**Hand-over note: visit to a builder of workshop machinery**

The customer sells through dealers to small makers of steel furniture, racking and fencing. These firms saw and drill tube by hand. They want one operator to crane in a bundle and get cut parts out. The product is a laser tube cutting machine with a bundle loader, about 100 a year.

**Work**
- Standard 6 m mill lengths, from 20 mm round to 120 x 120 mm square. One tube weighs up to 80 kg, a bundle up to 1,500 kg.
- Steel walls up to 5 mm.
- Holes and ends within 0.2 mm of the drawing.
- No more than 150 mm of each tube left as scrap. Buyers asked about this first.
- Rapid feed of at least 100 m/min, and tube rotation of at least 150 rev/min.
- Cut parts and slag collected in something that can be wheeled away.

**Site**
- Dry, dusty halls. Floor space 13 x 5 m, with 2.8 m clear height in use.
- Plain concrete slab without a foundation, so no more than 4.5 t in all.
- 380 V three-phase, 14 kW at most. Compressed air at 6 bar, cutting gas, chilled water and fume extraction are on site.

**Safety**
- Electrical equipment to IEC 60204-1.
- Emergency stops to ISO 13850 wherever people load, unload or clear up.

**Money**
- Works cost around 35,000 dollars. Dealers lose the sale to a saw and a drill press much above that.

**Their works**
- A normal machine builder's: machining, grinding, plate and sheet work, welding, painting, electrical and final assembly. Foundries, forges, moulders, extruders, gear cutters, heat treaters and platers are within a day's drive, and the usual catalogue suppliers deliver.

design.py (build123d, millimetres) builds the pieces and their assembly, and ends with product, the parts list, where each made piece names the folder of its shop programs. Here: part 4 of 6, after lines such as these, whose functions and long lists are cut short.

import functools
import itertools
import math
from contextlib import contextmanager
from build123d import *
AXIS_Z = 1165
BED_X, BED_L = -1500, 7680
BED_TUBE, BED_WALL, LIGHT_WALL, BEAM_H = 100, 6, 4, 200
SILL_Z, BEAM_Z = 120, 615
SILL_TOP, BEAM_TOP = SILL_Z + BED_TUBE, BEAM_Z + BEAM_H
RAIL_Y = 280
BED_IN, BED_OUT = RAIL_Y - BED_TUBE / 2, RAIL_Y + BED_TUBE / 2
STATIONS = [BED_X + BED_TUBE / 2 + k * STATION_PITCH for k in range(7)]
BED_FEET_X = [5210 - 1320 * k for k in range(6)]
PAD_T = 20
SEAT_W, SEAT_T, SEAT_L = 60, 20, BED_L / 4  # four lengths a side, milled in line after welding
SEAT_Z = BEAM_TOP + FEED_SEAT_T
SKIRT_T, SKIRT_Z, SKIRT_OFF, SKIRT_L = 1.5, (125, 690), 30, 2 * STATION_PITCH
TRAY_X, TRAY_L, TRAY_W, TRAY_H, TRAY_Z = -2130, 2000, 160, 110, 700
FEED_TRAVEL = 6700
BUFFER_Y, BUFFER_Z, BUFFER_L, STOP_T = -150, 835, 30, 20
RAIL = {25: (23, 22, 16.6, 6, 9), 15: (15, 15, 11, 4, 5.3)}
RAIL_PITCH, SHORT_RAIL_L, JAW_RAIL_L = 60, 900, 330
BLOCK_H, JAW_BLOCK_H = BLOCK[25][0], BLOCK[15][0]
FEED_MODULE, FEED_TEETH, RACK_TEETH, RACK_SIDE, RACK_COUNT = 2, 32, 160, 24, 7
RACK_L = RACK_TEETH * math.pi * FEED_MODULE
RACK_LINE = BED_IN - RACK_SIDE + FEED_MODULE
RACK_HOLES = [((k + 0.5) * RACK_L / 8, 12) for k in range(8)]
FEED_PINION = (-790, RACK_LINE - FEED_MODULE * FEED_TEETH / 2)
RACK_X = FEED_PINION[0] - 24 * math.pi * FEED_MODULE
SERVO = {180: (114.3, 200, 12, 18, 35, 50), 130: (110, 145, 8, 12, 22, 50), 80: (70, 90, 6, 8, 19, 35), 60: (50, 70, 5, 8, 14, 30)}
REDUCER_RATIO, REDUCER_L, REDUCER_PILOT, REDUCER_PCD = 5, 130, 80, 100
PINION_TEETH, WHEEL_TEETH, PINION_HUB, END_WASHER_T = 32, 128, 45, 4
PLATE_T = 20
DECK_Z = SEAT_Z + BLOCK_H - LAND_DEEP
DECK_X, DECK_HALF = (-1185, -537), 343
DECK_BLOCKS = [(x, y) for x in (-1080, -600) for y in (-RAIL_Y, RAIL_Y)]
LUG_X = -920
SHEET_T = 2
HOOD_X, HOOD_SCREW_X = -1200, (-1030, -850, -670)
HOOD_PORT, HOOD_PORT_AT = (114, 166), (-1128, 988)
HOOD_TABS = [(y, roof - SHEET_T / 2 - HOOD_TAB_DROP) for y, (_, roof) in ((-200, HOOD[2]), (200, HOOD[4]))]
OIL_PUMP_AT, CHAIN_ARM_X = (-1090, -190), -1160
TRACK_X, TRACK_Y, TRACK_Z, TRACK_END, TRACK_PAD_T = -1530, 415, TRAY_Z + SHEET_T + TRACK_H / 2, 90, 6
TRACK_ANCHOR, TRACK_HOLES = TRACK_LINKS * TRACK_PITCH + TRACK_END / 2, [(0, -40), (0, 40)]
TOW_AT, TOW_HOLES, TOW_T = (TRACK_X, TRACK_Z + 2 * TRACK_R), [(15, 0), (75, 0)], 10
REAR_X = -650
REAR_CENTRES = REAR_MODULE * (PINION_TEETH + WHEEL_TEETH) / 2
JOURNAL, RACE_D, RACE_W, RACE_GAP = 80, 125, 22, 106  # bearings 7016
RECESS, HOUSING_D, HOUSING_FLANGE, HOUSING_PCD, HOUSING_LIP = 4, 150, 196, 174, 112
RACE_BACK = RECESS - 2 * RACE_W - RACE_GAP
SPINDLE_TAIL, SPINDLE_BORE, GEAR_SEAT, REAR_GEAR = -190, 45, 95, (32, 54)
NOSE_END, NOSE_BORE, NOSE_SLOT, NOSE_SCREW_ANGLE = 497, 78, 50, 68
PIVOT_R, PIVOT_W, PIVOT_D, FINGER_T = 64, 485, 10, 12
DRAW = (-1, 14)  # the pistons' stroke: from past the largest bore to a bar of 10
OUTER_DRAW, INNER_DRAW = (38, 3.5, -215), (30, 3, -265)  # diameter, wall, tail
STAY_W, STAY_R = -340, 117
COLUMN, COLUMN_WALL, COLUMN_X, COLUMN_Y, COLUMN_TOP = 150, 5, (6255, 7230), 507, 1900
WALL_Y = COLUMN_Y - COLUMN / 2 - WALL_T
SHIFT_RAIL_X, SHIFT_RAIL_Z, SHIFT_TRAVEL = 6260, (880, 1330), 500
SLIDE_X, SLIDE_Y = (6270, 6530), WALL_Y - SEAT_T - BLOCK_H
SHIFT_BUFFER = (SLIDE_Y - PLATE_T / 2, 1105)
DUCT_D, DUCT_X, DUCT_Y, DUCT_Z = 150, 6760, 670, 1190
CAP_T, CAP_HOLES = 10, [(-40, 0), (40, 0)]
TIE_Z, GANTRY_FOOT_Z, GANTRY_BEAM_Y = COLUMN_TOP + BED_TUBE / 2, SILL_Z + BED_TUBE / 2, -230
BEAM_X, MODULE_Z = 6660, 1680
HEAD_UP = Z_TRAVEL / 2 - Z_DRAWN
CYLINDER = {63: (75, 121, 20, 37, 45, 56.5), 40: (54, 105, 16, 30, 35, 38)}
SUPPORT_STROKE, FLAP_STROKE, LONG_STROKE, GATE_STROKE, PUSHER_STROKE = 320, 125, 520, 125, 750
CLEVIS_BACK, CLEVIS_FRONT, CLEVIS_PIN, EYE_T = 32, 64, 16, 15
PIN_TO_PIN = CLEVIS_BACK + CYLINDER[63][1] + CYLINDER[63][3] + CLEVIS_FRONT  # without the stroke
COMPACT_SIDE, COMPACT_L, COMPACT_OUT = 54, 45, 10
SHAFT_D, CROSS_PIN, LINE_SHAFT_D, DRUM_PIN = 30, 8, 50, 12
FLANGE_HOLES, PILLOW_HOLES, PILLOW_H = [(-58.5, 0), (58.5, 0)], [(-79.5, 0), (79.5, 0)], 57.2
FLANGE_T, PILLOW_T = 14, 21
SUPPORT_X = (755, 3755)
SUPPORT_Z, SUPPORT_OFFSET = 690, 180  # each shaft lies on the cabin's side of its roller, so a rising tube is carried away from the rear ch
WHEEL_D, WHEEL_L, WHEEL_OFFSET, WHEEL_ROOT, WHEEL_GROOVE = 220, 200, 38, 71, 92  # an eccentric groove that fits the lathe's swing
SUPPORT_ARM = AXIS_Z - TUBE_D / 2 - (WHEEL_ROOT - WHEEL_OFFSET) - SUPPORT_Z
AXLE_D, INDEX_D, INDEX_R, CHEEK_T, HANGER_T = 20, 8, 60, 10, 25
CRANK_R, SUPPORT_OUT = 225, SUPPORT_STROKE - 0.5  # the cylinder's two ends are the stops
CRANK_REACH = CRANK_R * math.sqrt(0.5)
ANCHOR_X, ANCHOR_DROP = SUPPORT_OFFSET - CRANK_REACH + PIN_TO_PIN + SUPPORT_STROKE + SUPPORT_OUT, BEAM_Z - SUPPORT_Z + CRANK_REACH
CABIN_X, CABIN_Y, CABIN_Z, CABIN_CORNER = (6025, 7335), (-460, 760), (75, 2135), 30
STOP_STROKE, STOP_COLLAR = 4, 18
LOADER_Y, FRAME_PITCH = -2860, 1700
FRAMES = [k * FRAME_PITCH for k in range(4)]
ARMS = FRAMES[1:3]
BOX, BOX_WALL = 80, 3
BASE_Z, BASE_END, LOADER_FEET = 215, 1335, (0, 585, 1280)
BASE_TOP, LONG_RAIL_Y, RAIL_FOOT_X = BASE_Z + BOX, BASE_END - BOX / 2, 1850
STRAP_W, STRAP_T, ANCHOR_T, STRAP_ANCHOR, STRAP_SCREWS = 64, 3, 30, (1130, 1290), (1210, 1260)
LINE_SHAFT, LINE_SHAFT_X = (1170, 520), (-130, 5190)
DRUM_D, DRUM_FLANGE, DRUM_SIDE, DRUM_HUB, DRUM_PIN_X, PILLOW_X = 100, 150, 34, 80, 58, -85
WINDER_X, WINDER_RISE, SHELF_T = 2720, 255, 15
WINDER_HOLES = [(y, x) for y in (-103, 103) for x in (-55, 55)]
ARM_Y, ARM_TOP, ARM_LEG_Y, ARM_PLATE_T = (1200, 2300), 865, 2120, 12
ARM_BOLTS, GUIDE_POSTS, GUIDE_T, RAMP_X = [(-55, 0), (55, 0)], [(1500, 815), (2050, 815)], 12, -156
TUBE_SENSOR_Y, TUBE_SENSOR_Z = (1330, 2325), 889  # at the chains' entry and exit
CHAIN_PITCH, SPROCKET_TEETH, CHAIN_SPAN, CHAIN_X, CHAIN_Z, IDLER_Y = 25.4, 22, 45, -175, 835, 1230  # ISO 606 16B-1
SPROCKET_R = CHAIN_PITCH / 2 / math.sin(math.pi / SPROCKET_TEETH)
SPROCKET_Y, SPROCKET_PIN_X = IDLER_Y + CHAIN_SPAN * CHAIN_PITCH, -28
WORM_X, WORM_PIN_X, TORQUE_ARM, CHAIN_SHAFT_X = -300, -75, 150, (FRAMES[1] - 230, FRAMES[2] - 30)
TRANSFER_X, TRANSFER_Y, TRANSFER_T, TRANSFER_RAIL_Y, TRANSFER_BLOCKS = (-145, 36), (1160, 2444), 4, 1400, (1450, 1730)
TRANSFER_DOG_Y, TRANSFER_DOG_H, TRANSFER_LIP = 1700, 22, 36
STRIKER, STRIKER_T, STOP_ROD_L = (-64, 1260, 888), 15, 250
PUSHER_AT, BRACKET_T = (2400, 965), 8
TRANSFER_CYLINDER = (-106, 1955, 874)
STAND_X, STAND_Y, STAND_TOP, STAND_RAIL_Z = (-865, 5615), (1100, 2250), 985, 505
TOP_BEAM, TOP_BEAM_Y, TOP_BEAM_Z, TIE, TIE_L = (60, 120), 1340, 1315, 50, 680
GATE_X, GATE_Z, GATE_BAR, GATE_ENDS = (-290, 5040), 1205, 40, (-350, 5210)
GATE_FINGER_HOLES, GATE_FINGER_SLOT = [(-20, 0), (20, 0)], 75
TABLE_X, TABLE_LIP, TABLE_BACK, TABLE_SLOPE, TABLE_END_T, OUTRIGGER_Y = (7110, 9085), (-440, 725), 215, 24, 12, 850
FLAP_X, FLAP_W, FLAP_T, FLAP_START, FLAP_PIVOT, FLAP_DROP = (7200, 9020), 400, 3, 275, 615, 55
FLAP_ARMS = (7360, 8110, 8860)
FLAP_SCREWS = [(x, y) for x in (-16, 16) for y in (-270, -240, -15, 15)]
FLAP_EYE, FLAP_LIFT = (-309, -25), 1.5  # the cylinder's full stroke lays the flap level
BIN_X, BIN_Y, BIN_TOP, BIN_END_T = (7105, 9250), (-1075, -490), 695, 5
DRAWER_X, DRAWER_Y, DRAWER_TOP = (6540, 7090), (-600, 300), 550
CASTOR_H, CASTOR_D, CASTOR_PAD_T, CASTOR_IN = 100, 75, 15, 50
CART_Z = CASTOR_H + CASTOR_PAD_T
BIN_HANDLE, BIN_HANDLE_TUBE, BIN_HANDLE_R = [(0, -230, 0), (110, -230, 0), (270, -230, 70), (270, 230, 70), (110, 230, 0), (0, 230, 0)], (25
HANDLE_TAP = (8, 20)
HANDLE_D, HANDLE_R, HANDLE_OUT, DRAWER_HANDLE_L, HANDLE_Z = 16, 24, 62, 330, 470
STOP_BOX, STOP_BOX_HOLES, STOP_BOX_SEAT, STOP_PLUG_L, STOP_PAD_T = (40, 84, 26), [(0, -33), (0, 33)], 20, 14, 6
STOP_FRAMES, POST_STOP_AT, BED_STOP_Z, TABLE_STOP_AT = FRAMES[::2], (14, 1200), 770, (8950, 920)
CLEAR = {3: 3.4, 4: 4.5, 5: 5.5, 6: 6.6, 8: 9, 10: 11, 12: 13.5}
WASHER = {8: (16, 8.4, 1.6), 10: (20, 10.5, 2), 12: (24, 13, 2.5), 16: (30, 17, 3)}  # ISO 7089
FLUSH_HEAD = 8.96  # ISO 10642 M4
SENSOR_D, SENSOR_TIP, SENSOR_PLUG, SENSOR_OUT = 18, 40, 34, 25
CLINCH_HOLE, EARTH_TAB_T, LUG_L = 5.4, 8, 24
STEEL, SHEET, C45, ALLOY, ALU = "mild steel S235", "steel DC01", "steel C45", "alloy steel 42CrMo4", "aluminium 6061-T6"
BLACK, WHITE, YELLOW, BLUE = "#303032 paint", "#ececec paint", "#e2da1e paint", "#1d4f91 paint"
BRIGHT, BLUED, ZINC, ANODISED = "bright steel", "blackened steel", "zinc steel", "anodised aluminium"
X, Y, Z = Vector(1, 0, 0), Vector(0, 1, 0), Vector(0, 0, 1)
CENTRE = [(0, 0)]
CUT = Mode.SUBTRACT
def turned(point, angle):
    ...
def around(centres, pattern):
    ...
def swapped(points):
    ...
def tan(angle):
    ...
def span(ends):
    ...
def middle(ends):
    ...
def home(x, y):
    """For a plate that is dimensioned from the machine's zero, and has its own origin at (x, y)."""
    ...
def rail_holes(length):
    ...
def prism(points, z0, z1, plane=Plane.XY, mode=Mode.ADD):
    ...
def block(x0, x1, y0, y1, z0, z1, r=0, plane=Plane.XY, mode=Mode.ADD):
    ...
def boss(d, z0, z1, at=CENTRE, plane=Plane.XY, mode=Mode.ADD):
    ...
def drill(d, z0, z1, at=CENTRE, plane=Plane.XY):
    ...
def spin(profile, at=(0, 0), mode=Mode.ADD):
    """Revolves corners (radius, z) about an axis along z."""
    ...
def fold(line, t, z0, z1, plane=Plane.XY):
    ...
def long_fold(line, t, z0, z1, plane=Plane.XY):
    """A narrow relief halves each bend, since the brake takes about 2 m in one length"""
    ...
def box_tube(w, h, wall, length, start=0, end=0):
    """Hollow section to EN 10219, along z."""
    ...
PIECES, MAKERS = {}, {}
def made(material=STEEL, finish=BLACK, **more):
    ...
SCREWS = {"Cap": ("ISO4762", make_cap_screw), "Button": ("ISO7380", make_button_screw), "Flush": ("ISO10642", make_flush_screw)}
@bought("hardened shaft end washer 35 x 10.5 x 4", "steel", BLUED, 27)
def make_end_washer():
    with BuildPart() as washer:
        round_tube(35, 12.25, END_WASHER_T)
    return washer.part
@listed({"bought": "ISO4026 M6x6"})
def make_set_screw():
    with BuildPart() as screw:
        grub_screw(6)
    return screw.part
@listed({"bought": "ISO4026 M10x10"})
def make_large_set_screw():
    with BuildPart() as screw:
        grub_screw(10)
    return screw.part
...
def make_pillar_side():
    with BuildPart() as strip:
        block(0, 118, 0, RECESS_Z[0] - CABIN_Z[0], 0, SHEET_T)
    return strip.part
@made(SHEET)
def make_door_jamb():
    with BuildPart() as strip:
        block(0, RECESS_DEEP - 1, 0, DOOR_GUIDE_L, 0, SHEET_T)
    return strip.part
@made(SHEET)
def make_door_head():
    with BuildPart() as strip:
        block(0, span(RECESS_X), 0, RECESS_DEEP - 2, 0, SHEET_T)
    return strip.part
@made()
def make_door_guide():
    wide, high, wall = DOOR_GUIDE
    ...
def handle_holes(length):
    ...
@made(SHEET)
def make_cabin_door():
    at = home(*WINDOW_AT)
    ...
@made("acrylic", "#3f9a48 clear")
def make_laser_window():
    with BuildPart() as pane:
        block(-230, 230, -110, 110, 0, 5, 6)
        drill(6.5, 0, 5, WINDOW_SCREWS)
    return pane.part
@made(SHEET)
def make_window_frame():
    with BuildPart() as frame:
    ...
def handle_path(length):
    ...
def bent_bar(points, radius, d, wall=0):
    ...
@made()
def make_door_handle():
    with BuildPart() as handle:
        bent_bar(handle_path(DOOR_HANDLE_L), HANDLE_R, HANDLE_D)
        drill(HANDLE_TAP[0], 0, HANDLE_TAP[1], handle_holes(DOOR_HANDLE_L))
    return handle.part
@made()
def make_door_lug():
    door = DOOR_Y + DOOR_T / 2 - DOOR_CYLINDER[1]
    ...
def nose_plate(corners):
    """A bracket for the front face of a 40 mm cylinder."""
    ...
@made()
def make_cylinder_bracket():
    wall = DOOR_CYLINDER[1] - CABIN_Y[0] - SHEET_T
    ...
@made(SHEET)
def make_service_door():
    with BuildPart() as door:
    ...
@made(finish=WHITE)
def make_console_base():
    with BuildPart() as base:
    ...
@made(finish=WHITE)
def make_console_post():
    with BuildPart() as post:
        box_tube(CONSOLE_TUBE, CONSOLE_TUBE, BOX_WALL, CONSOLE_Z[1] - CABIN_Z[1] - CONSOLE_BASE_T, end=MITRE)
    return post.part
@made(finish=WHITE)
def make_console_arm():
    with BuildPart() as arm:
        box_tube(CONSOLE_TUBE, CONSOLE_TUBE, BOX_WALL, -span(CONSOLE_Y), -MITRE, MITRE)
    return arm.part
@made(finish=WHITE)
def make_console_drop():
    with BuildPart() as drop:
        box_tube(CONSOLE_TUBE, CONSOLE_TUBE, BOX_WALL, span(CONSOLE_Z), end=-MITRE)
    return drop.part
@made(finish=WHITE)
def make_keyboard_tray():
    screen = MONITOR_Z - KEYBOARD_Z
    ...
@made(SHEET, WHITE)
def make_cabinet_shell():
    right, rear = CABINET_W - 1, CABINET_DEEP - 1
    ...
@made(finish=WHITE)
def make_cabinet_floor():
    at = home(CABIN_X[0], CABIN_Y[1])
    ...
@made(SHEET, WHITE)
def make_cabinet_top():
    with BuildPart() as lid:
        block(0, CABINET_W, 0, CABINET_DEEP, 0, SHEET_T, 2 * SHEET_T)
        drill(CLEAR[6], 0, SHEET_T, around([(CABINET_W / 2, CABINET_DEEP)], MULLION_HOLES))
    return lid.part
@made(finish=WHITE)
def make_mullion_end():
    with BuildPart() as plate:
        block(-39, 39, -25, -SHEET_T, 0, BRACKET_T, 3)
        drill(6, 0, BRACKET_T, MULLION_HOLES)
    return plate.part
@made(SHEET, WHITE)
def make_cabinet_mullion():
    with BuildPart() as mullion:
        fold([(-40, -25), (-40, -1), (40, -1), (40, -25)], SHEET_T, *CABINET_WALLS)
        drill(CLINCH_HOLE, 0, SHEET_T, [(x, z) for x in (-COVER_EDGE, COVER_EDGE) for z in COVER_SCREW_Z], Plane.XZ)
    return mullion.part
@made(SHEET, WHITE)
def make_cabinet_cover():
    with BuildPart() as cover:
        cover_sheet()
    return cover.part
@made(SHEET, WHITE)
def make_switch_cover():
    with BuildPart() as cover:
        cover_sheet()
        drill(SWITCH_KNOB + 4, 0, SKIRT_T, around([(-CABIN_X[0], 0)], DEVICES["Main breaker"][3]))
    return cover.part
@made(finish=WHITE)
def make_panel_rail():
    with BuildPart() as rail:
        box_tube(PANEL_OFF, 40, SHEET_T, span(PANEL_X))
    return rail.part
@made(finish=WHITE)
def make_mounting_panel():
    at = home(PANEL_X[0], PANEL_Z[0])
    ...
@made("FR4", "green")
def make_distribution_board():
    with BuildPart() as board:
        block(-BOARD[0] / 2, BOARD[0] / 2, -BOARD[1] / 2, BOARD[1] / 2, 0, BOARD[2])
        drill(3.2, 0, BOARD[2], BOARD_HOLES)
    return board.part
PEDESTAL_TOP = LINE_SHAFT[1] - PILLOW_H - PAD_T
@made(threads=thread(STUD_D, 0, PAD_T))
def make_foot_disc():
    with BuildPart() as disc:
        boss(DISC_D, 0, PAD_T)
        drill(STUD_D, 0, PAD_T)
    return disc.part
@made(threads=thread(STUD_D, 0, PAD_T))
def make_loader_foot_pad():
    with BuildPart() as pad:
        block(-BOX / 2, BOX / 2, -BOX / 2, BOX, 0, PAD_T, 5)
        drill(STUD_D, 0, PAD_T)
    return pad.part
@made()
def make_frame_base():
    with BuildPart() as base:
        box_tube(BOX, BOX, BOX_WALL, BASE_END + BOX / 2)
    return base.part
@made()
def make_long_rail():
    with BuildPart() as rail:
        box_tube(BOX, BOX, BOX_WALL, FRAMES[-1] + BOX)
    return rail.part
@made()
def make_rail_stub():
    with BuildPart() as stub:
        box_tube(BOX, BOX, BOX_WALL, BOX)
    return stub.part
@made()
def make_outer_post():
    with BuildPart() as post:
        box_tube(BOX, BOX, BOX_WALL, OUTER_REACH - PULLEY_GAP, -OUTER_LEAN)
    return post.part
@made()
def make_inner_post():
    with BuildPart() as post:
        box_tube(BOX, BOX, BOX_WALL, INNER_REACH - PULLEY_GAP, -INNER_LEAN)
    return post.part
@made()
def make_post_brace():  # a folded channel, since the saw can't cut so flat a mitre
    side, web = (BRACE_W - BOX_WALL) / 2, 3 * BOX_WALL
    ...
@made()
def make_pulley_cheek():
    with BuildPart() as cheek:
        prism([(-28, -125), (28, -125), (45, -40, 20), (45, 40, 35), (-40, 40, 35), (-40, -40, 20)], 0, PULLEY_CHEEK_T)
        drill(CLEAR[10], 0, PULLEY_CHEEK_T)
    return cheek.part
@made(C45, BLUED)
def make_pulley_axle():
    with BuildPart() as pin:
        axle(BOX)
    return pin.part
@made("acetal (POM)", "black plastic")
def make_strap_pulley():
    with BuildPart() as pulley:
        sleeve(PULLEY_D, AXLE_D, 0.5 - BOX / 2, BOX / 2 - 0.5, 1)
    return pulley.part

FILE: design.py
@made()
def make_strap_anchor():
    with BuildPart() as anchor:
        block(-30, 30, -ANCHOR_T / 2, ANCHOR_T / 2, 0, span(STRAP_ANCHOR))
        drill(8, -ANCHOR_T, ANCHOR_T, [(0, s - STRAP_ANCHOR[0]) for s in STRAP_SCREWS], Plane.XZ)
    return anchor.part


@made()
def make_anchor_rib():
    with BuildPart() as rib:
        prism([(0, 0), (0, -70), (24, -70), (24, -58), (14, -52), (14, -20), (30, 0)], -4, 4)
    return rib.part


CLAMP_HOLES = [(0, s - middle(STRAP_SCREWS)) for s in STRAP_SCREWS]


@made()
def make_strap_clamp():
    with BuildPart() as bar:
        block(-34, 34, -48, 48, 0, 6, 5)
        drill(CLEAR[8], 0, 6, CLAMP_HOLES)
    return bar.part


@made()
def make_bearing_pedestal():
    with BuildPart() as post:
        box_tube(BOX, BOX, BOX_WALL, PEDESTAL_TOP - BASE_Z)
    return post.part


@made()
def make_pedestal_plate():
    with BuildPart() as plate:
        block(-40, 42, -104, 104, 0, PAD_T, 5)
        drill(16, 0, PAD_T, swapped(PILLOW_HOLES))
    return plate.part


@made()
def make_gearmotor_shelf():
    with BuildPart() as plate:
        block(-85, 85, -125, 150, 0, SHELF_T, 8)
        drill(12, 0, SHELF_T, swapped(WINDER_HOLES))
    return plate.part


LINE_SHAFT_PINS = [x + DRUM_PIN_X for x in FRAMES]
CHAIN_SHAFT_PINS = [x + CHAIN_X + SPROCKET_PIN_X for x in ARMS] + [FRAMES[2] + WORM_X + WORM_PIN_X]


def pinned_shaft(d, ends, pin, pins):
    boss(d, 0, span(ends))
    drill(pin, -d, d, [(0, x - ends[0]) for x in pins], Plane.XZ)


@made(C45)
def make_line_shaft():
    with BuildPart() as shaft:
        pinned_shaft(LINE_SHAFT_D, LINE_SHAFT_X, DRUM_PIN, LINE_SHAFT_PINS)
    return shaft.part


@made(C45)
def make_chain_shaft():
    with BuildPart() as shaft:
        pinned_shaft(SHAFT_D, CHAIN_SHAFT_X, CROSS_PIN, CHAIN_SHAFT_PINS)
    return shaft.part


@made(finish=BLUED)
def make_strap_drum():
    r, rim, side, hub, bore = DRUM_D / 2, DRUM_FLANGE / 2, DRUM_SIDE, DRUM_HUB / 2, LINE_SHAFT_D / 2 + 0.05
    with BuildPart() as drum:
        spin([(bore, -side - 5), (rim, -side - 5), (rim, -side), (r, -side), (r, side), (rim, side), (rim, side + 5), (hub, side + 5), (hub, 76), (bore, 76)])
        drill(DRUM_PIN, -hub, hub, [(0, DRUM_PIN_X)], Plane.XZ)
        drill(8, -r, 18 - r, plane=Plane.XZ)
    return drum.part


# ---------------------------------------------------------------- Chain arms and transfer slides

ARM_SIDE = BOX / 2 + ARM_PLATE_T
TRANSFER_Z = ARM_TOP + BLOCK_H
TRANSFER_HOLES = around([(0, y - TRANSFER_Y[0]) for y in TRANSFER_BLOCKS], BLOCK_HOLES)


@made()
def make_arm_front_leg():
    with BuildPart() as leg:
        box_tube(BOX, BOX, BOX_WALL, ARM_TOP - BASE_TOP - 2 * BOX - 2 * ARM_PLATE_T)
    return leg.part


def arm_flange(hole):
    block(-72, 72, -BOX / 2, BOX / 2, 0, ARM_PLATE_T, 5)
    drill(hole, 0, ARM_PLATE_T, ARM_BOLTS)


@made()
def make_arm_seat():
    with BuildPart() as plate:
        arm_flange(10)
    return plate.part


@made()
def make_arm_foot():
    with BuildPart() as plate:
        arm_flange(CLEAR[10])
    return plate.part


@made()
def make_arm_rear_leg():
    with BuildPart() as leg:
        box_tube(BOX, BOX, BOX_WALL, ARM_TOP - BOX - BASE_Z)
    return leg.part


@made()
def make_arm_beam():
    with BuildPart() as beam:
        box_tube(BOX, BOX, 6, span(ARM_Y))
        drill(6, -BOX, 0, [(0, TRANSFER_RAIL_Y - ARM_Y[0] + s) for s, _ in rail_holes(SHORT_RAIL_L)], Plane.XZ)
    return beam.part


@made()
def make_arm_side_plate():
    at = home(SPROCKET_Y, CHAIN_Z)
    with BuildPart() as plate:
        prism([(ARM_Y[0], ARM_TOP - 8), (ARM_Y[0], 795), (BASE_END, 795), (BASE_END, 745, 10), (2230, 575, 20), (2450, 790, 20), (2450, ARM_TOP - 8)], 0, ARM_PLATE_T, at)
        for y in TUBE_SENSOR_Y:
            block(y - 22, y + 22, CHAIN_Z, TUBE_SENSOR_Z + 8, 0, ARM_PLATE_T, 2, at)
        block(-18, 18, -18, 60, 0, ARM_PLATE_T, 18, mode=CUT)
        drill(12, 0, ARM_PLATE_T, FLANGE_HOLES)
    return plate.part


@made()
def make_idler_stub():
    r, reach = AXLE_D / 2, -CHAIN_X - ARM_SIDE
    with BuildPart() as stub:
        spin([(0, -10.3), (r - 0.5, -10.3), (r, -9.8), (r, 10), (15, 10), (15, reach), (0, reach)])
        drill(10, -11, 14)
    return stub.part


@made()
def make_chain_guide():  # carries the upper strand by its rollers
    y0, y1, track, under = IDLER_Y + 105, SPROCKET_Y - 105, CHAIN_Z + SPROCKET_R - 8.1, CHAIN_Z + 25
    ears = [corner for y, z in GUIDE_POSTS for corner in ((y - 50, under), (y - 25, z - 22, 10), (y + 25, z - 22, 10), (y + 50, under))]
    with BuildPart() as guide:
        prism([(y0, under), *ears, (y1, under), (y1, track, 20), (y0, track, 20)], -GUIDE_T / 2, GUIDE_T / 2, home(IDLER_Y, CHAIN_Z))
    return guide.part


@made()
def make_guide_post():
    with BuildPart() as post:
        boss(SHAFT_D, 0, -CHAIN_X - GUIDE_T / 2 - ARM_SIDE)
    return post.part


@made()
def make_entry_ramp():  # bridges the gap from the strap's pulley to the chain
    with BuildPart() as ramp:
        prism([(-190, 168, 5), (-190, 125, 5), (-30, -32, 15), (40, -32, 15), (40, 95, 5)], 0, 6)
        drill(SHAFT_D + 0.3, 0, 6)
    return ramp.part


@made()
def make_transfer_bracket():
    root = -TRANSFER_CYLINDER[0] - ARM_SIDE
    with BuildPart() as bracket:
        nose_plate([(root, -28), (root, 100), (-30, 28, 5), (-30, -28, 5)])
    return bracket.part


@made()
def make_torque_pin():
    with BuildPart() as pin:
        boss(25, 0, -WORM_X - 60 - ARM_SIDE)
        drill(10, 0, 24)
    return pin.part


@made()
def make_sensor_bracket():
    with BuildPart() as bracket:
        prism([(-SENSOR_OUT, -20), (20, -20, 10), (20, 20, 10), (-SENSOR_OUT, 20)], 0, 6)
        drill(SENSOR_D, 0, 6)
    return bracket.part


@made(finish=YELLOW)
def make_transfer_slide():
    left, right, mid = TRANSFER_X[0] + TRANSFER_T / 2, TRANSFER_X[1] - TRANSFER_T / 2, TRANSFER_T / 2
    with BuildPart() as slide:
        fold([(left, -TRANSFER_LIP), (left, mid), (right, mid), (right, -TRANSFER_LIP)], TRANSFER_T, -span(TRANSFER_Y), 0, Plane.XZ)
        drill(CLEAR[6], 0, TRANSFER_T, TRANSFER_HOLES)
    return slide.part


@made(finish=YELLOW)
def make_transfer_stop():
    with BuildPart() as stop:
        block(*TRANSFER_X, -TRANSFER_LIP, 125, 0, 6, 5)
    return stop.part


@made(finish=YELLOW)
def make_transfer_dog():
    with BuildPart() as dog:
        prism([(-50, 0), (40, 0), (40, TRANSFER_DOG_H, 4), (-50, 4)], -6, 6)
    return dog.part


@made(finish=YELLOW)
def make_transfer_wedge():  # lies under the chain's top, and keeps one tube against the stop
    with BuildPart() as wedge:
        prism([(-140, 0), (0, 0), (0, 3), (-140, TRANSFER_DOG_H, 4)], -6, 6)
    return wedge.part


@made(finish=YELLOW)
def make_transfer_striker():
    with BuildPart() as lug:
        prism([(-10, -13, 5), (10, -13, 5), (10, TRANSFER_Z - STRIKER[2]), (-10, TRANSFER_Z - STRIKER[2])], 0, STRIKER_T)
        drill(10, 0, STRIKER_T)
    return lug.part


@made(finish=YELLOW)
def make_transfer_lug():
    with BuildPart() as lug:
        prism([(-13, -13, 6), (13, -13, 6), (13, TRANSFER_Z - TRANSFER_CYLINDER[2]), (-13, TRANSFER_Z - TRANSFER_CYLINDER[2])], 0, 12)
        drill(CLEAR[8], 0, 12)
    return lug.part


# ---------------------------------------------------------------- End stands, long beam and layer gate

@made()
def make_stand_leg():
    with BuildPart() as leg:
        box_tube(BOX, BOX, BOX_WALL, STAND_TOP - BOX - BASE_Z)
    return leg.part


@made()
def make_stand_top():
    with BuildPart() as rail:
        box_tube(BOX, BOX, BOX_WALL, span(STAND_Y) + BOX)
    return rail.part


@made()
def make_stand_rail():
    with BuildPart() as rail:
        box_tube(BOX, BOX, BOX_WALL, span(STAND_Y) - BOX)
    return rail.part


@made()
def make_stand_post():
    with BuildPart() as post:
        box_tube(BOX, BOX, BOX_WALL, TOP_BEAM_Z - STAND_TOP)
    return post.part


@made()
def make_stand_gusset():
    with BuildPart() as rib:
        gusset(80, 80, 8)
    return rib.part


@made()
def make_stand_tie():
    with BuildPart() as tie:
        box_tube(TIE, TIE, BOX_WALL, TIE_L)
    return tie.part


@made()
def make_tie_plate():
    with BuildPart() as plate:
        block(-32, 32, -58, 58, 0, 8, 5)
        drill(CLEAR[10], 0, 8, [(0, -42), (0, 42)])
    return plate.part


@made()
def make_aligning_plate():
    with BuildPart() as plate:
        block(0, span(STAND_Y), 280 - STAND_TOP, -10, 0, 5, 5)
    return plate.part


@made()
def make_pusher_bracket():
    with BuildPart() as bracket:
        nose_plate([(-170, -60, 5), (-110, -60), (30, -30, 5), (30, 30, 5), (-30, 30), (-170, 15, 5)])
    return bracket.part


@made(finish=ZINC)
def make_pusher_plate():
    with BuildPart() as plate:
        boss(100, 0, BRACKET_T)
        drill(CLEAR[8], 0, BRACKET_T)
    return plate.part


@made()
def make_gate_pad():
    with BuildPart() as pad:
        block(-35, 35, -14, 14, 0, CAP_T, 4)
        drill(8, 0, CAP_T, GATE_FINGER_HOLES)
    return pad.part


@made()
def make_gate_finger():  # is set down in its slots for thin tube
    with BuildPart() as finger:
        block(-35, 35, -GATE_BAR / 2, GATE_FINGER_SLOT + 15, 0, 6, 6)
        with BuildSketch():
            with Locations(*around([(0, GATE_FINGER_SLOT / 2)], GATE_FINGER_HOLES)):
                SlotCenterToCenter(GATE_FINGER_SLOT, CLEAR[8], rotation=90)
        extrude(amount=6, mode=CUT)
    return finger.part


@made()
def make_top_beam():
    with BuildPart() as beam:
        box_tube(*TOP_BEAM, BOX_WALL, (span(STAND_X) - BOX) / 2)  # two lengths
    return beam.part


@made()
def make_gate_mount():
    with BuildPart() as plate:
        block(-COMPACT_L - GATE_STROKE - 3, 3, -36, 36, -CAP_T, 0, 5)
        drill(6, -CAP_T, 0, compact_holes(GATE_STROKE))
    return plate.part


@made()
def make_gate_bar():
    at = [(0, x - GATE_ENDS[0]) for x in GATE_X]
    with BuildPart() as bar:
        box_tube(GATE_BAR, GATE_BAR, BOX_WALL, span(GATE_ENDS))
        drill(CLEAR[8], -GATE_BAR, 0, at, Plane.XZ)
        drill(16, 0, GATE_BAR, at, Plane.XZ)
    return bar.part


# ---------------------------------------------------------------- Unloading table, bin and slag drawer

TABLE_RIDGE = TABLE_LIP[1] + (TABLE_BACK - TABLE_LIP[0]) * tan(TABLE_SLOPE)
TABLE_INSIDE = span(TABLE_X) - 2 * TABLE_END_T
FLAP_AXIS = around([TABLE_LIP], [turned((FLAP_PIVOT, FLAP_LIFT - FLAP_DROP), TABLE_SLOPE)])[0]
FLAP_PIN = around([FLAP_AXIS], [turned(FLAP_EYE, TABLE_SLOPE)])[0]
FLAP_HOLES = around([(x - FLAP_X[0], 0) for x in FLAP_ARMS], FLAP_SCREWS)
FLAP_ARM_Y, TABLE_FOOT_Y = (-327, 35), (-420, 200)
FLAP_ANCHOR_Z = FLAP_PIN[1] - PIN_TO_PIN - FLAP_STROKE


def table_end(heel):
    prism([(TABLE_LIP[0] - 1, SILL_Z, 5), (heel, SILL_Z, 5), (TABLE_BACK + 1, TABLE_RIDGE + 1.5, 4), (TABLE_LIP[0] - 1, TABLE_LIP[1] + 0.6, 4)], 0, TABLE_END_T)
    drill(12, 0, TABLE_END_T, around([FLAP_AXIS], [turned(hole, TABLE_SLOPE) for hole in FLANGE_HOLES]))


@made()
def make_table_left_end():
    with BuildPart() as plate:
        table_end(TABLE_BACK + 1)
    return plate.part


@made()
def make_table_right_end():
    with BuildPart() as plate:
        table_end(OUTRIGGER_Y)
    return plate.part


@made()
def make_table_foot_beam():
    with BuildPart() as beam:
        box_tube(BED_TUBE, BED_TUBE, LIGHT_WALL, span(TABLE_FOOT_Y))
    return beam.part


@made()
def make_table_spine():
    with BuildPart() as beam:
        box_tube(BED_TUBE, BED_TUBE, LIGHT_WALL, TABLE_INSIDE - 2 * BED_TUBE)
    return beam.part


@made(SHEET)
def make_table_slope():
    left = TABLE_X[0] + TABLE_END_T
    with BuildPart() as slope:
        fold([(TABLE_LIP[0], TABLE_LIP[1] - 85), TABLE_LIP, (TABLE_BACK, TABLE_RIDGE), (TABLE_BACK, 400)], SHEET_T, 0, TABLE_INSIDE, Plane.YZ)
        block(FLAP_X[0] - left - 4, FLAP_X[1] - left + 4, FLAP_START + 4, FLAP_START + FLAP_W + 24, -SHEET_T, SHEET_T, 3, Plane(Pos(0, *TABLE_LIP) * Rot(TABLE_SLOPE, 0, 0)), CUT)
    return slope.part


@made()
def make_flap_shaft():
    with BuildPart() as shaft:
        boss(SHAFT_D, 3, TABLE_INSIDE - 3)
    return shaft.part


@made()
def make_flap_arm():
    with BuildPart() as arm:
        box_tube(60, FLAP_DROP - SHAFT_D / 2, LIGHT_WALL, span(FLAP_ARM_Y))
        drill(4, -BOX, 0, [(x, y - FLAP_ARM_Y[0]) for x, y in FLAP_SCREWS], Plane.XZ)
    return arm.part


@made()
def make_flap_eye():
    with BuildPart() as lug:
        eye(SHAFT_D / 2 - FLAP_EYE[1], 18)
    return lug.part


@made()
def make_flap_anchor():
    with BuildPart() as anchor:
        eye(FLAP_ANCHOR_Z - SILL_TOP)
    return anchor.part


@made("stainless steel 304", "stainless steel")
def make_unloading_flap():
    with BuildPart() as flap:
        block(0, span(FLAP_X), FLAP_START - FLAP_PIVOT, FLAP_START + FLAP_W - FLAP_PIVOT, -FLAP_T, 0, 3)
        with Locations(*FLAP_HOLES):
            CounterSinkHole(CLEAR[4] / 2, FLUSH_HEAD / 2, counter_sink_angle=90)
    return flap.part


BIN_BACK_TOP = 655


@made(SHEET, WHITE)
def make_bin_trough():
    near, far = BIN_Y[0] + 1, BIN_Y[1] - 1
    with BuildPart() as trough:
        long_fold([(near + 35, BIN_TOP - 1), (near, BIN_TOP - 1), (near, CART_Z + 1), (far, CART_Z + 1), (far, BIN_BACK_TOP - 10)], SHEET_T, SHEET_T, span(BIN_X) - SHEET_T, home(BIN_Y[0], 0))
    return trough.part


@made(SHEET, WHITE)
def make_bin_chute():
    far = BIN_Y[1] - SHEET_T - 1
    with BuildPart() as chute:
        long_fold([(far, BIN_BACK_TOP - 40), (far, BIN_BACK_TOP + 4), (-900, 290), (BIN_Y[0] + SHEET_T, 290)], SHEET_T, SHEET_T, span(BIN_X) - SHEET_T, home(BIN_Y[0], 0))
    return chute.part


@made(finish=WHITE)
def make_bin_end():
    wide = span(BIN_Y)
    with BuildPart() as plate:
        prism([(0, CART_Z, 4), (wide, CART_Z, 4), (wide, BIN_BACK_TOP, 4), (wide - 95, 570, 10), (36, 570, 10), (36, BIN_TOP, 4), (0, BIN_TOP, 4)], 0, BIN_END_T)
    return plate.part


@made(finish=WHITE)
def make_bin_handle():
    with BuildPart() as handle:
        bent_bar(BIN_HANDLE, BIN_HANDLE_R, *BIN_HANDLE_TUBE)
    return handle.part


@made(finish=WHITE)
def make_castor_pad():
    with BuildPart() as pad:
        block(-35, 35, -35, 35, 0, CASTOR_PAD_T, 5)
        drill(10, 0, CASTOR_PAD_T)
    return pad.part


@made(SHEET)
def make_drawer_trough():
    far = span(DRAWER_Y) - 1
    with BuildPart() as trough:
        fold([(1, DRAWER_TOP), (1, CART_Z + 1), (far, CART_Z + 1), (far, DRAWER_TOP)], SHEET_T, SHEET_T, span(DRAWER_X) - SHEET_T)
        drill(CLEAR[8], 0, SHEET_T, around([(HANDLE_Z, span(DRAWER_X) / 2)], swapped(handle_holes(DRAWER_HANDLE_L))), Plane.YZ)
    return trough.part


@made(SHEET)
def make_drawer_end():
    with BuildPart() as plate:
        block(0, span(DRAWER_Y), CART_Z, DRAWER_TOP, 0, SHEET_T, 4)
    return plate.part


@made()
def make_drawer_handle():
    with BuildPart() as handle:
        bent_bar(handle_path(DRAWER_HANDLE_L), HANDLE_R, HANDLE_D)
        drill(HANDLE_TAP[0], 0, HANDLE_TAP[1], handle_holes(DRAWER_HANDLE_L))
    return handle.part


# ---------------------------------------------------------------- Fitting: each copy gets its place, its body, its joins and its step of the order

PLACES, BOXES, BODIES = {}, {}, {"frame": []}
JOINS, JOINTS, COUPLES, LOOPS, DRIVES, ORDER = [], [], [], [], [], []
BENCH, CARRIER = [ORDER], ["frame"]
FLIP = Rot(180, 0, 0)


def facing(way, right):
    return lambda *at: Location(Plane(at, right, way))


top, under, end, left, front, back = facing(Z, X), facing(-Z, X), facing(X, Y), facing(-X, -Y), facing(-Y, X), facing(Y, -X)


def out(place, way=Z):
    """A place's own direction in the machine's frame."""
    return (place * Pos(way)).position - place.position


def plain(vector):
    return [round(v, 4) + 0 for v in vector]


def on(place, points, z=0):
    return [place * Pos(x, y, z) for x, y in points]


def behind(place, points, z=0):
    return [spot * FLIP for spot in on(place, points, z)]


def each(places, points, z=0):
    return [spot for place in places for spot in on(place, points, z)]

@functools.cache
def corners(name):
    box = MAKERS[name]().bounding_box()
    return list(itertools.product(*zip(box.min, box.max)))


def overlaps(a, b):
    return sorted(min(p[1], q[1]) - max(p[0], q[0]) for p, q in zip(BOXES[a], BOXES[b]))


def meet(a, b):
    least, more, _ = overlaps(a, b)
    return least > -0.01 and more > 1


def named(*names):
    return [f"{name}-{k + 1}" for name in names for k in range(len(PLACES.get(name, [])))]


def stand(name, place, body=None):
    PLACES.setdefault(name, []).append(place)
    copy = named(name)[-1]
    BOXES[copy] = [(min(v), max(v)) for v in zip(*((place * Pos(*corner)).position for corner in corners(name)))]
    BODIES.setdefault(body or CARRIER[-1], []).append(copy)
    return copy


def step(copies, way, travel):
    BENCH[-1].append({"put": copies, "from": plain(way), "travel": travel})
    return copies


def put(name, places, way=None, travel=60, body=None, **joins):
    """Copies come in along way, or along their own z; each is joined to the copies that it meets of the pieces named in joins."""
    copies, steps = [], []
    for place in [places] if isinstance(places, Location) else places:
        copy, comes = stand(name, place, body), plain(out(place) if way is None else way)
        for kind, others in joins.items():
            JOINS.extend([copy, other, kind] for other in named(*others.split(", ")) if other != copy and meet(copy, other))
        free = [batch for batch, its_way in steps if its_way == comes and all(overlaps(copy, other)[0] < -0.5 for other in batch)]
        if free:
            free[0].append(copy)
        else:
            steps.append((step([copy], comes, travel), comes))
        copies.append(copy)
    return copies


def unit(place, parts, way=None, travel=60):
    """The parts (name, body, shift) of one bought unit go in together."""
    copies = [stand(name, place * Pos(*shift), body) for name, body, *shift in parts]
    return step(copies, out(place) if way is None else way, travel)


def by_way_of(*moves):
    """The copies of the last step come in by several straight moves, listed from their place outward."""
    BENCH[-1][-1] = {"put": BENCH[-1][-1]["put"], "path": [plain(move) for move in moves]}


def screws(d, length, places, head="Cap", body=None, clear=1, locked=False):
    name, (standard, maker) = f"{head} screw M{d}x{length}" + " with thread lock" * locked, SCREWS[head]
    if name not in PIECES:
        PIECES[name], MAKERS[name] = {"bought": f"{standard} M{d}x{length}"}, functools.cache(functools.partial(maker, d, length))
    return put(name, places, travel=length + clear, body=body)


def washers(d, places, travel=30):
    """Gives the places of the screws that bear on them."""
    name = f"Washer M{d}"
    if name not in PIECES:
        PIECES[name], MAKERS[name] = {"bought": f"ISO7089 M{d}"}, functools.cache(functools.partial(make_washer, d))
    put(name, places, travel=travel)
    return each(places, CENTRE, WASHER[d][2])


@contextmanager
def welded_first():
    """A frame is welded and coated before anything is screwed to it."""
    start = len(BENCH[-1])
    yield
    welded = {copy for *pair, kind in JOINS if kind == "weld" for copy in pair}
    BENCH[-1][start:] = sorted(BENCH[-1][start:], key=lambda entry: welded.isdisjoint(entry.get("put", [])))


@contextmanager
def aside(name, way, travel):
    """What is built on the bench first, and goes in as one."""
    BENCH.append([])
    with welded_first():
        yield
    steps = BENCH.pop()
    BENCH[-1].append({"group": name, "steps": steps})
    step([f"@{name}"], way, travel)


@contextmanager
def riding(body):
    CARRIER.append(body)
    yield
    CARRIER.pop()


def joint(kind, name, place, way=Z, moves=None, **more):
    JOINTS.append({"name": name, "type": kind, "on": CARRIER[-1], "moves": moves or name, "at": plain(place.position), "axis": plain(out(place, way)), **more})
    return moves or name


def couple(follows, drive, ratio, *between, **more):
    COUPLES.append({"follows": follows, "drive": drive, "ratio": ratio, "between": list(between), **more})


def drive(name, by, rated, peak, speed, **more):
    DRIVES.append({"joint": name, "by": list(by), "rated": rated, "peak": peak, "speed": speed, **more})


def loop(first, second, place, **more):
    LOOPS.append({"between": [first, second], "at": plain(place.position), "axis": plain(out(place)), **more})


def copies(name):
    return [place * MAKERS[name]() for place in PLACES[name]]


def fit_servo(kind, size, flange, rotor_body, sockets=0):
    screw, thickness, _, reach = SERVO[size][2:]
    motor = step([stand(f"{kind} servo stator", flange * Rot(0, 0, sockets)), stand(f"{kind} servo rotor", flange, rotor_body)], out(flange, -Z), reach + 2)
    screws(screw, {12: 35, 8: 25}.get(screw, 16), behind(flange, servo_holes(size), -thickness), clear=190)
    return motor


def fit_geared_servo(axis, place, reducer, servo, size, pinion, face, phase=0, sockets=0):
    """A planetary reducer on the back of a plate, with its servo and its keyed pinion."""
    shaft = place * Rot(0, 0, phase)
    output, rotor = joint("hinge", f"{axis} pinion", place), joint("hinge", f"{axis} rotor", place)
    _, carrier, sun = step([stand(f"{reducer} reducer case", place), stand(f"{reducer} reducer carrier", shaft, output), stand(f"{reducer} reducer sun", place, rotor)], out(place, -Z), 60)
    screws(10, 35, on(place, REDUCER_HOLES, PLATE_T))
    with riding(output):
        gear, = put(pinion, shaft)
        put("End washer", on(place, CENTRE, face[1]), travel=10)
        screws(10, 25 if face[1] < 60 else 50, on(place, CENTRE, face[1] + END_WASHER_T), locked=True)
    couple(rotor, output, REDUCER_RATIO, sun, carrier, unit=True)
    return gear, fit_servo(servo, size, place * Pos(0, 0, -REDUCER_L), rotor, sockets)


def motor_end(place, face, height):
    return place * Location(Plane((face, 0, height), Z, -X))


def fit_rails(name, size, length, places, screw_length):
    put(name, places, travel=30)
    screws(RAIL[size][3], screw_length, each(places, rail_holes(length), RAIL[size][1] - RAIL[size][4]), clear=10)


def fit_levelling_feet(spots, frame):
    put("Bed foot pad", [top(x, y, SILL_Z - PAD_T) for x, y in spots], -Z, weld=frame)
    for x, y in spots:
        with aside(f"foot {len(named('Levelling foot')) + 1}", -Z, 30):
            put("Levelling foot", top(x, y, 0))
            put("Foot lock nut", top(x, y, SILL_Z - PAD_T - 21.5))


def fit_bearing(kind, place, turning, way, travel=50):
    """A bearing unit is slid onto its shaft, and its collar's set screw is run down."""
    screw, head, along = ("Large set screw", LINE_SHAFT_D / 2 + 10, PILLOW_GRUB) if kind == "Pillow block" else ("Set screw", SHAFT_D / 2 + 6, FLANGE_GRUB)
    unit(place, [(f"{kind} housing", None), (f"{kind} inner ring", turning)], way, travel)
    put(screw, place * end(head, 0, along), travel=12, body=turning)


def fit_swing_cylinder(name, kind, stroke, extended, lever, pivot, way_in, room, lift):
    """A cylinder between two clevis pins; pivot has its x along the rear pin, and its z toward the other pin."""
    nose, pins = pivot * Pos(0, 0, CLEVIS_BACK + CYLINDER[63][1] + stroke), [pivot * end(0, 0, z) for z in (0, PIN_TO_PIN + stroke + extended)]
    barrel = joint("hinge", f"{name} barrel", pivot, X)
    with riding(barrel):
        rod = joint("slide", f"{name} rod", nose)
    cylinder = unit(nose, [(f"{kind} cylinder barrel", barrel), (f"{kind} cylinder rod", rod, 0, 0, extended)])
    by_way_of(*way_in)
    for body, pin in zip((barrel, rod), pins):
        put("Clevis pin", pin, body=body)
        by_way_of(out(pin) * -room, Z * lift)
        put("Retaining ring", on(pin, CENTRE, 16.35), body=body, snap="Clevis pin")
        by_way_of(out(pin) * room, Z * lift)
    loop(rod, lever, pins[1])
    return cylinder


def fit_earth_point(frame):
    place = EARTH_POINTS[frame]
    put("Earth tab", place, travel=20, weld=frame)
    put("Earth lug", on(place, CENTRE, EARTH_TAB_T), travel=10)
    screws(6, 8, on(place, CENTRE, EARTH_TAB_T + 1), "Button")


def fit_stop_station(name, place, frame):
    box = place * Pos(0, 0, STOP_PAD_T)
    put("Station pad", place, travel=20, weld=frame)
    station = unit(box, [("Emergency stop station body", None), ("Emergency stop station head", name, 0, 0, STOP_BOX[2] - STOP_COLLAR)])
    joint("slide", name, box, -Z, range=[0, STOP_STROKE], holds_by=list(station))
    screws(5, 25, on(box, STOP_BOX_HOLES, STOP_BOX_SEAT), locked=True)


SIDES = (-RAIL_Y, RAIL_Y)
STOP_X = (LUG_X - BUFFER_L - STOP_T, LUG_X + PLATE_T + FEED_TRAVEL + BUFFER_L)
SHIFT_STOP_X = (SLIDE_X[0] - BUFFER_L - STOP_T, SLIDE_X[1] + SHIFT_TRAVEL + BUFFER_L)
END_SENSORS = [(x, y, DECK_Z - 4 - SENSOR_TIP) for x, y in ((STOP_X[0] - SENSOR_OUT, -130), (STOP_X[1] + STOP_T + SENSOR_OUT, -90))]
LOADER = Pos(0, LOADER_Y, 0)
EARTH_POINTS = {
    "Gantry sill": back(7000, COLUMN_Y + COLUMN / 2, GANTRY_FOOT_Z), "Cabin back": front(7000, CABIN_Y[1] - SHEET_T, GANTRY_FOOT_Z), "Table spine": back(7600, FLAP_PIN[0] + BED_TUBE / 2, GANTRY_FOOT_Z),
    "Long rail": LOADER * back(3000, BASE_END, BASE_TOP + BOX / 2), "Stand leg": LOADER * back(STAND_X[1], STAND_Y[1] + BOX / 2, BASE_TOP),
}
BED_STOP, TABLE_STOP = facing(-X, -Z)(BED_X, -RAIL_Y, BED_STOP_Z), back(TABLE_STOP_AT[0], TABLE_BACK + SHEET_T / 2, TABLE_STOP_AT[1])


def fit_bed():
    halves = [(BED_X + k * BED_L / 2, y) for k in range(2) for y in SIDES]
    put("Bed sill", [end(x, y, GANTRY_FOOT_Z) for x, y in halves], Z, 120, weld="Bed sill")
    put("Cross member", [back(x, -BED_IN, GANTRY_FOOT_Z) for x in STATIONS], Z, 120, weld="Bed sill")
    put("Bed post", [top(x, y, SILL_TOP) for x in STATIONS for y in SIDES], weld="Bed sill")
    put("Bed beam", [end(x, y, BEAM_Z + BEAM_H / 2) for x, y in halves], Z, 220, weld="Bed post, Bed beam")
    upper = [x + STOP_T / 2 for x in STOP_X] + [x + ANCHOR_X for x in SUPPORT_X] + STATIONS[1:4:2]
    put("Cross member", [back(x, -BED_IN, BEAM_Z + BED_TUBE / 2) for x in upper], Z, 220, weld="Bed beam")
    for side in (-1, 1):
        put("Skirt batten", [top(x, side * (BED_OUT + SKIRT_OFF / 2), SILL_TOP) * Rot(0, 0, 90 + 90 * side) for x in STATIONS], side * Y, weld="Bed post")
    put("Feed rail seat", [top(BED_X + k * SEAT_L, y, BEAM_TOP) for k in range(4) for y in SIDES], weld="Bed beam")
    racks = [top(RACK_X + k * RACK_L, RACK_LINE, SEAT_Z) for k in range(RACK_COUNT)]
    put("Rack seat", racks, weld="Bed beam")
    put("End stop", [end(x, BUFFER_Y, BUFFER_Z) for x in STOP_X], Z, weld="Cross member")
    put("Cable tray", [end(TRAY_X + k * TRAY_L, BED_OUT, TRAY_Z) for k in range(4)], Y, 180, weld="Bed beam")
    put("Tray end", end(TRAY_X - SHEET_T, BED_OUT, TRAY_Z), -X, weld="Cable tray")
    put("Tray pad", top(TRACK_X + TRACK_ANCHOR, TRACK_Y, TRAY_Z + SHEET_T), travel=120, weld="Cable tray")
    fit_levelling_feet([(x, y) for x in BED_FEET_X for y in SIDES], "Bed sill")
    fit_rails("Feed rail", 25, BED_L, [top(BED_X, y, SEAT_Z) for y in SIDES], 25)
    put("Feed rack", racks)
    screws(6, 25, each(racks, RACK_HOLES, RACK_SIDE - 9), clear=10)
    put("Rubber buffer", [end(STOP_X[0] + STOP_T, BUFFER_Y, BUFFER_Z), left(STOP_X[1], BUFFER_Y, BUFFER_Z)])
    put("Sensor bracket", [top(*spot) * Rot(0, 0, turn) for spot, turn in zip(END_SENSORS, (180, 0))], weld="End stop")
    put("Proximity switch", [under(*spot) for spot in END_SENSORS], travel=45)


def fit_support(name, x):
    """It lifts the tube off the transfer slides to the chucks' axis, and folds down before the carriage."""
    inside, cheek, wheel, shaft = BED_IN - HANGER_T, WHEEL_L / 2 + 1, SUPPORT_Z + SUPPORT_ARM, x + SUPPORT_OFFSET
    hangers, pivot = [back(shaft, -inside, SUPPORT_Z), front(shaft, inside, SUPPORT_Z)], (x + ANCHOR_X, 0, SUPPORT_Z - CRANK_REACH)
    arm = joint("hinge", name, front(shaft, 0, SUPPORT_Z), range=[0, 90])
    put("Bearing hanger", hangers, weld="Bed beam")
    put("Cylinder anchor", front(*pivot) * Rot(0, 0, 180), -Z, weld="Cross member")
    with aside(f"{name} arm", -X, 160):
        with riding(arm):
            put("Support shaft", back(shaft, 0, SUPPORT_Z))
            put("Support crank", front(shaft, 0, SUPPORT_Z) * Rot(0, 0, -135), travel=220, weld="Support shaft")
            for y, way in ((-cheek, -Y), (cheek + CHEEK_T, Y)):
                put("Support cheek", front(x, y, SUPPORT_Z), way, 120, weld="Support shaft")
            put("Support web", back(x, -cheek, wheel - 260), -X, 100, weld="Support cheek")
            with aside(f"{name} roller", Z, 220):
                put("Support axle", front(x, 0, wheel))
                put("Support roller", front(x, 0, wheel), travel=220)
            screws(10, 25, [front(x, -cheek - CHEEK_T, wheel), back(x, cheek + CHEEK_T, wheel)])
            put("Index plunger", front(x, -cheek - CHEEK_T, wheel - INDEX_R))
        for hanger in hangers:
            fit_bearing("Flange bearing", hanger, arm, out(hanger, -Z))
    screws(12, 35, washers(12, each(hangers, FLANGE_HOLES, FLANGE_T)))
    bay = min(post for post in STATIONS if post > pivot[0]) - 2 * BED_TUBE - pivot[0]  # the cylinder comes in between two posts
    drive(name, fit_swing_cylinder(name, "Support", SUPPORT_STROKE, SUPPORT_OUT, arm, left(*pivot), (Z * -60, X * bay, Y * -600), 600, 50), 290, 420, 90)


def fit_rear_chuck(axis):
    spindle = joint("hinge", "rear chuck", axis, moves="rear spindle")
    with aside("spindle cartridge", -X, 20):
        put("Spindle housing", axis)
        inner_rings = []
        for w in (RACE_BACK, RECESS - RACE_W):
            inner_rings += unit(axis * Pos(0, 0, w), [("Spindle bearing inner ring", spindle), ("Spindle bearing outer ring", None)], travel=160)[:1]
            if w == RACE_BACK:
                put("Outer spacer", on(axis, CENTRE, w + RACE_W), travel=140)
                put("Inner spacer", on(axis, CENTRE, w + RACE_W), travel=140, body=spindle)
    screws(8, 30, behind(axis, HOUSING_HOLES, RECESS - 16))
    pinion, motor = fit_geared_servo("rear", axis * Pos(-REAR_CENTRES, 0), "Chuck", "Rear", 130, "Rear pinion", REAR_PINION_FACE, 180 / PINION_TEETH, 180)
    with riding(spindle):
        with aside("spindle", X, 270):
            shaft, = put("Chuck spindle", axis)
            gear, = put("Spindle gear", axis, -X, 250)
            put("Chuck barrel", axis)
            screws(8, 55, behind(axis, BARREL_HOLES, REAR_GEAR[0]), locked=True)
        JOINS.extend([ring, shaft, "press"] for ring in inner_rings)
        put("Spindle lock nut", behind(axis, CENTRE, RACE_BACK))
        pistons = [joint("slide", f"rear jaws {pair}", axis, -Z, f"{side} draw tube", range=list(DRAW)) for pair, side in (("A", "outer"), ("B", "inner"))]
    cylinder = unit(axis, [("Rotary cylinder body", spindle), ("Outer piston", pistons[0]), ("Inner piston", pistons[1]), ("Rotary union", None)], -X, 40)
    screws(8, 20, behind(axis, [(0, -STAY_R)], STAY_W - 10))
    for side, body, draw, spool in zip(("Outer", "Inner"), pistons, (OUTER_DRAW, INNER_DRAW), SPOOL_W):
        with riding(body), aside(body, X, 800):
            put(f"{side} draw tube", on(axis, CENTRE, draw[2]))
            put(f"{side} spool", on(axis, CENTRE, spool), solder=f"{side} draw tube")
    with riding(spindle):
        put("Chuck nose", axis, travel=120)
        screws(8, 80, on(axis, NOSE_HOLES, NOSE_END - 9), locked=True)
        by_way_of(X * 150, Z * 1200)
        for k in range(4):
            pivot = axis * Rot(0, 0, 90 * k) * Location(Plane((PIVOT_R, 0, PIVOT_W), Z, Y))
            jaw = joint("hinge", f"rear jaw {k + 1}", pivot)
            put(("Rear jaw outer", "Rear jaw inner")[k % 2], pivot, out(pivot, Y), 90, jaw)
            put("Pivot pin", on(pivot, CENTRE, -20), travel=100, press="Chuck nose")
            loop(pistons[k % 2], jaw, pivot * Pos(*tail(2 * (k % 2) - 1)), type="slot", along=plain(out(pivot, Y)))
    couple("rear pinion", "rear chuck", -WHEEL_TEETH / PINION_TEETH, pinion, gear)
    drive("rear chuck", motor, 90, 270, 1200)
    for pair, piston in zip("AB", cylinder[1:3]):
        drive(f"rear jaws {pair}", [cylinder[0], piston], 9400, 9400, 30)


def fit_carriage():
    axis, deck_top = end(REAR_X, 0, AXIS_Z), DECK_Z + PLATE_T
    track, tow = top(TRACK_X, TRACK_Y, TRACK_Z), front(TOW_AT[0], DECK_HALF, TOW_AT[1])
    with riding(joint("slide", "feed", axis, moves="carriage", range=[0, FEED_TRAVEL], after={"support 1": 90, "support 2": 90, "head lift": HEAD_UP, "chuck shift": SHIFT_TRAVEL})):
        unit(track, [("Feed energy chain run", "frame"), ("Feed energy chain bow", None)], travel=120)
        screws(6, 8, on(track * Pos(TRACK_ANCHOR, 0), TRACK_HOLES, TRACK_SEAT), "Button", "frame")
        put("Feed block", [top(x, y, SEAT_Z) for x, y in DECK_BLOCKS], -X, 1000)
        with aside("carriage weldment", Z, 100):
            put("Carriage deck", top(REAR_X, 0, DECK_Z))
            put("Spindle upright", axis, Z, weld="Carriage deck")
            put("Upright gusset", [back(REAR_X, y, deck_top) for y in (-60, 60)], -X, weld="Carriage deck, Spindle upright")
            put("Stop lug", end(LUG_X, BUFFER_Y, DECK_Z), -Z, weld="Carriage deck")
            put("Union stay", end(REAR_X + STAY_W, 0, AXIS_Z - STAY_R), Z, weld="Carriage deck")
            put("Junction arm", top(CHAIN_ARM_X, JUNCTION_Y, DECK_Z), -Z, weld="Carriage deck")
            put("Tow arm", tow, -Z, weld="Carriage deck")
            pinion, motor = fit_geared_servo("feed", facing(-Z, Y)(*FEED_PINION, deck_top), "Feed", "Feed", 180, "Feed pinion", FEED_PINION_FACE)
        screws(6, 20, on(Pos(), DECK_SCREWS, deck_top - DECK_SUNK), clear=8)
        fit_rear_chuck(axis)
        couple("feed pinion", "feed", -360 / (math.pi * FEED_MODULE * FEED_TEETH), pinion, "Feed rack-1", unit=True)
        drive("feed", motor, 2800, 6500, 2000)
        for name, place, high in (("Oil pump", top(*OIL_PUMP_AT, deck_top), OIL_PUMP[1]), ("Junction box", top(CHAIN_ARM_X, JUNCTION_Y, DECK_Z), JUNCTION[1])):
            put(name, place)
            screws(5, 10, on(place, device_holes(high), 3), locked=True)
        screws(6, 25, on(tow, TOW_HOLES, TOW_T))
        with aside("hood", Z, 480):
            put("Carriage hood", end(HOOD_X, 0, AXIS_Z))
            put("Hood back", end(HOOD_X, 0, AXIS_Z), -X, weld="Carriage hood")
            put("Hood tab", on(end(DECK_X[1], 0, 0), HOOD_TABS), weld="Carriage hood")
            put("Hood grommet", back(HOOD_PORT_AT[0], DECK_HALF, HOOD_PORT_AT[1]), snap="Carriage hood")
        with aside("hood front", X, 520):
            put("Hood front", end(DECK_X[1], 0, AXIS_Z))
            put("Hood collar", end(DECK_X[1] + SHEET_T, 0, AXIS_Z), weld="Hood front")
        sides = [place(x, y * (DECK_HALF + SHEET_T), HOOD_SCREW_Z) for x in HOOD_SCREW_X for place, y in ((front, -1), (back, 1))]
        screws(6, 12, sides + on(end(DECK_X[1], 0, 0), HOOD_FRONT_SCREWS, SHEET_T), "Button")


CAPS = [front(COLUMN_X[0], CAPPED_Y, GANTRY_FOOT_Z), end(CAPPED_X[1], COLUMN_Y, GANTRY_FOOT_Z), end(CAPPED_X[1], COLUMN_Y, TIE_Z), left(CAPPED_X[0], COLUMN_Y, TIE_Z)]


def fit_gantry():
    put("Gantry foot", back(COLUMN_X[0], CAPPED_Y, GANTRY_FOOT_Z), X, weld="Bed sill")
    put("Gantry sill", end(GANTRY_FACE, COLUMN_Y, GANTRY_FOOT_Z), weld="Gantry foot")
    put("Gantry column", [top(x, COLUMN_Y, SILL_TOP) for x in COLUMN_X])
    JOINS.extend([["Gantry column-1", "Gantry foot-1", "weld"], ["Gantry column-2", "Gantry sill-1", "weld"]])
    put("Gantry tie", end(CAPPED_X[0], COLUMN_Y, TIE_Z), Z, weld="Gantry column")
    put("Gantry beam", back(COLUMN_X[0], GANTRY_BEAM_Y, MODULE_Z), -Y, weld="Gantry column")
    put("Gantry cap", CAPS, weld="Gantry foot, Gantry sill, Gantry tie")
    put("Module pad", end(GANTRY_FACE, 0, MODULE_Z), weld="Gantry beam")
    put("Bed end plate", end(BED_X + BED_L, 0, SILL_TOP), weld="Bed beam")
    put("Gantry wall", front(DUCT_X, COLUMN_FRONT, DUCT_Z), weld="Gantry column")
    put("Shift rail seat", [front(SHIFT_RAIL_X, WALL_Y, z) for z in SHIFT_RAIL_Z], weld="Gantry wall")
    put("Shift stop", [end(x, *SHIFT_BUFFER) for x in SHIFT_STOP_X], -Y, weld="Gantry wall")
    put("Duct stub", facing(Y, Z)(DUCT_X, COLUMN_FRONT, DUCT_Z), weld="Gantry wall")
    put("Duct run", facing(X, -Z)(DUCT_MOUTH, DUCT_Y, DUCT_Z), Y, weld="Duct stub")
    put("Splash plate", front(GANTRY_FACE, COLUMN_FRONT, SILL_TOP), weld="Gantry wall, Gantry column")
    fit_levelling_feet([(COLUMN_X[0], GANTRY_BEAM_Y), *((x, COLUMN_Y) for x in COLUMN_X)], "Gantry foot, Gantry sill")
    fit_earth_point("Gantry sill")
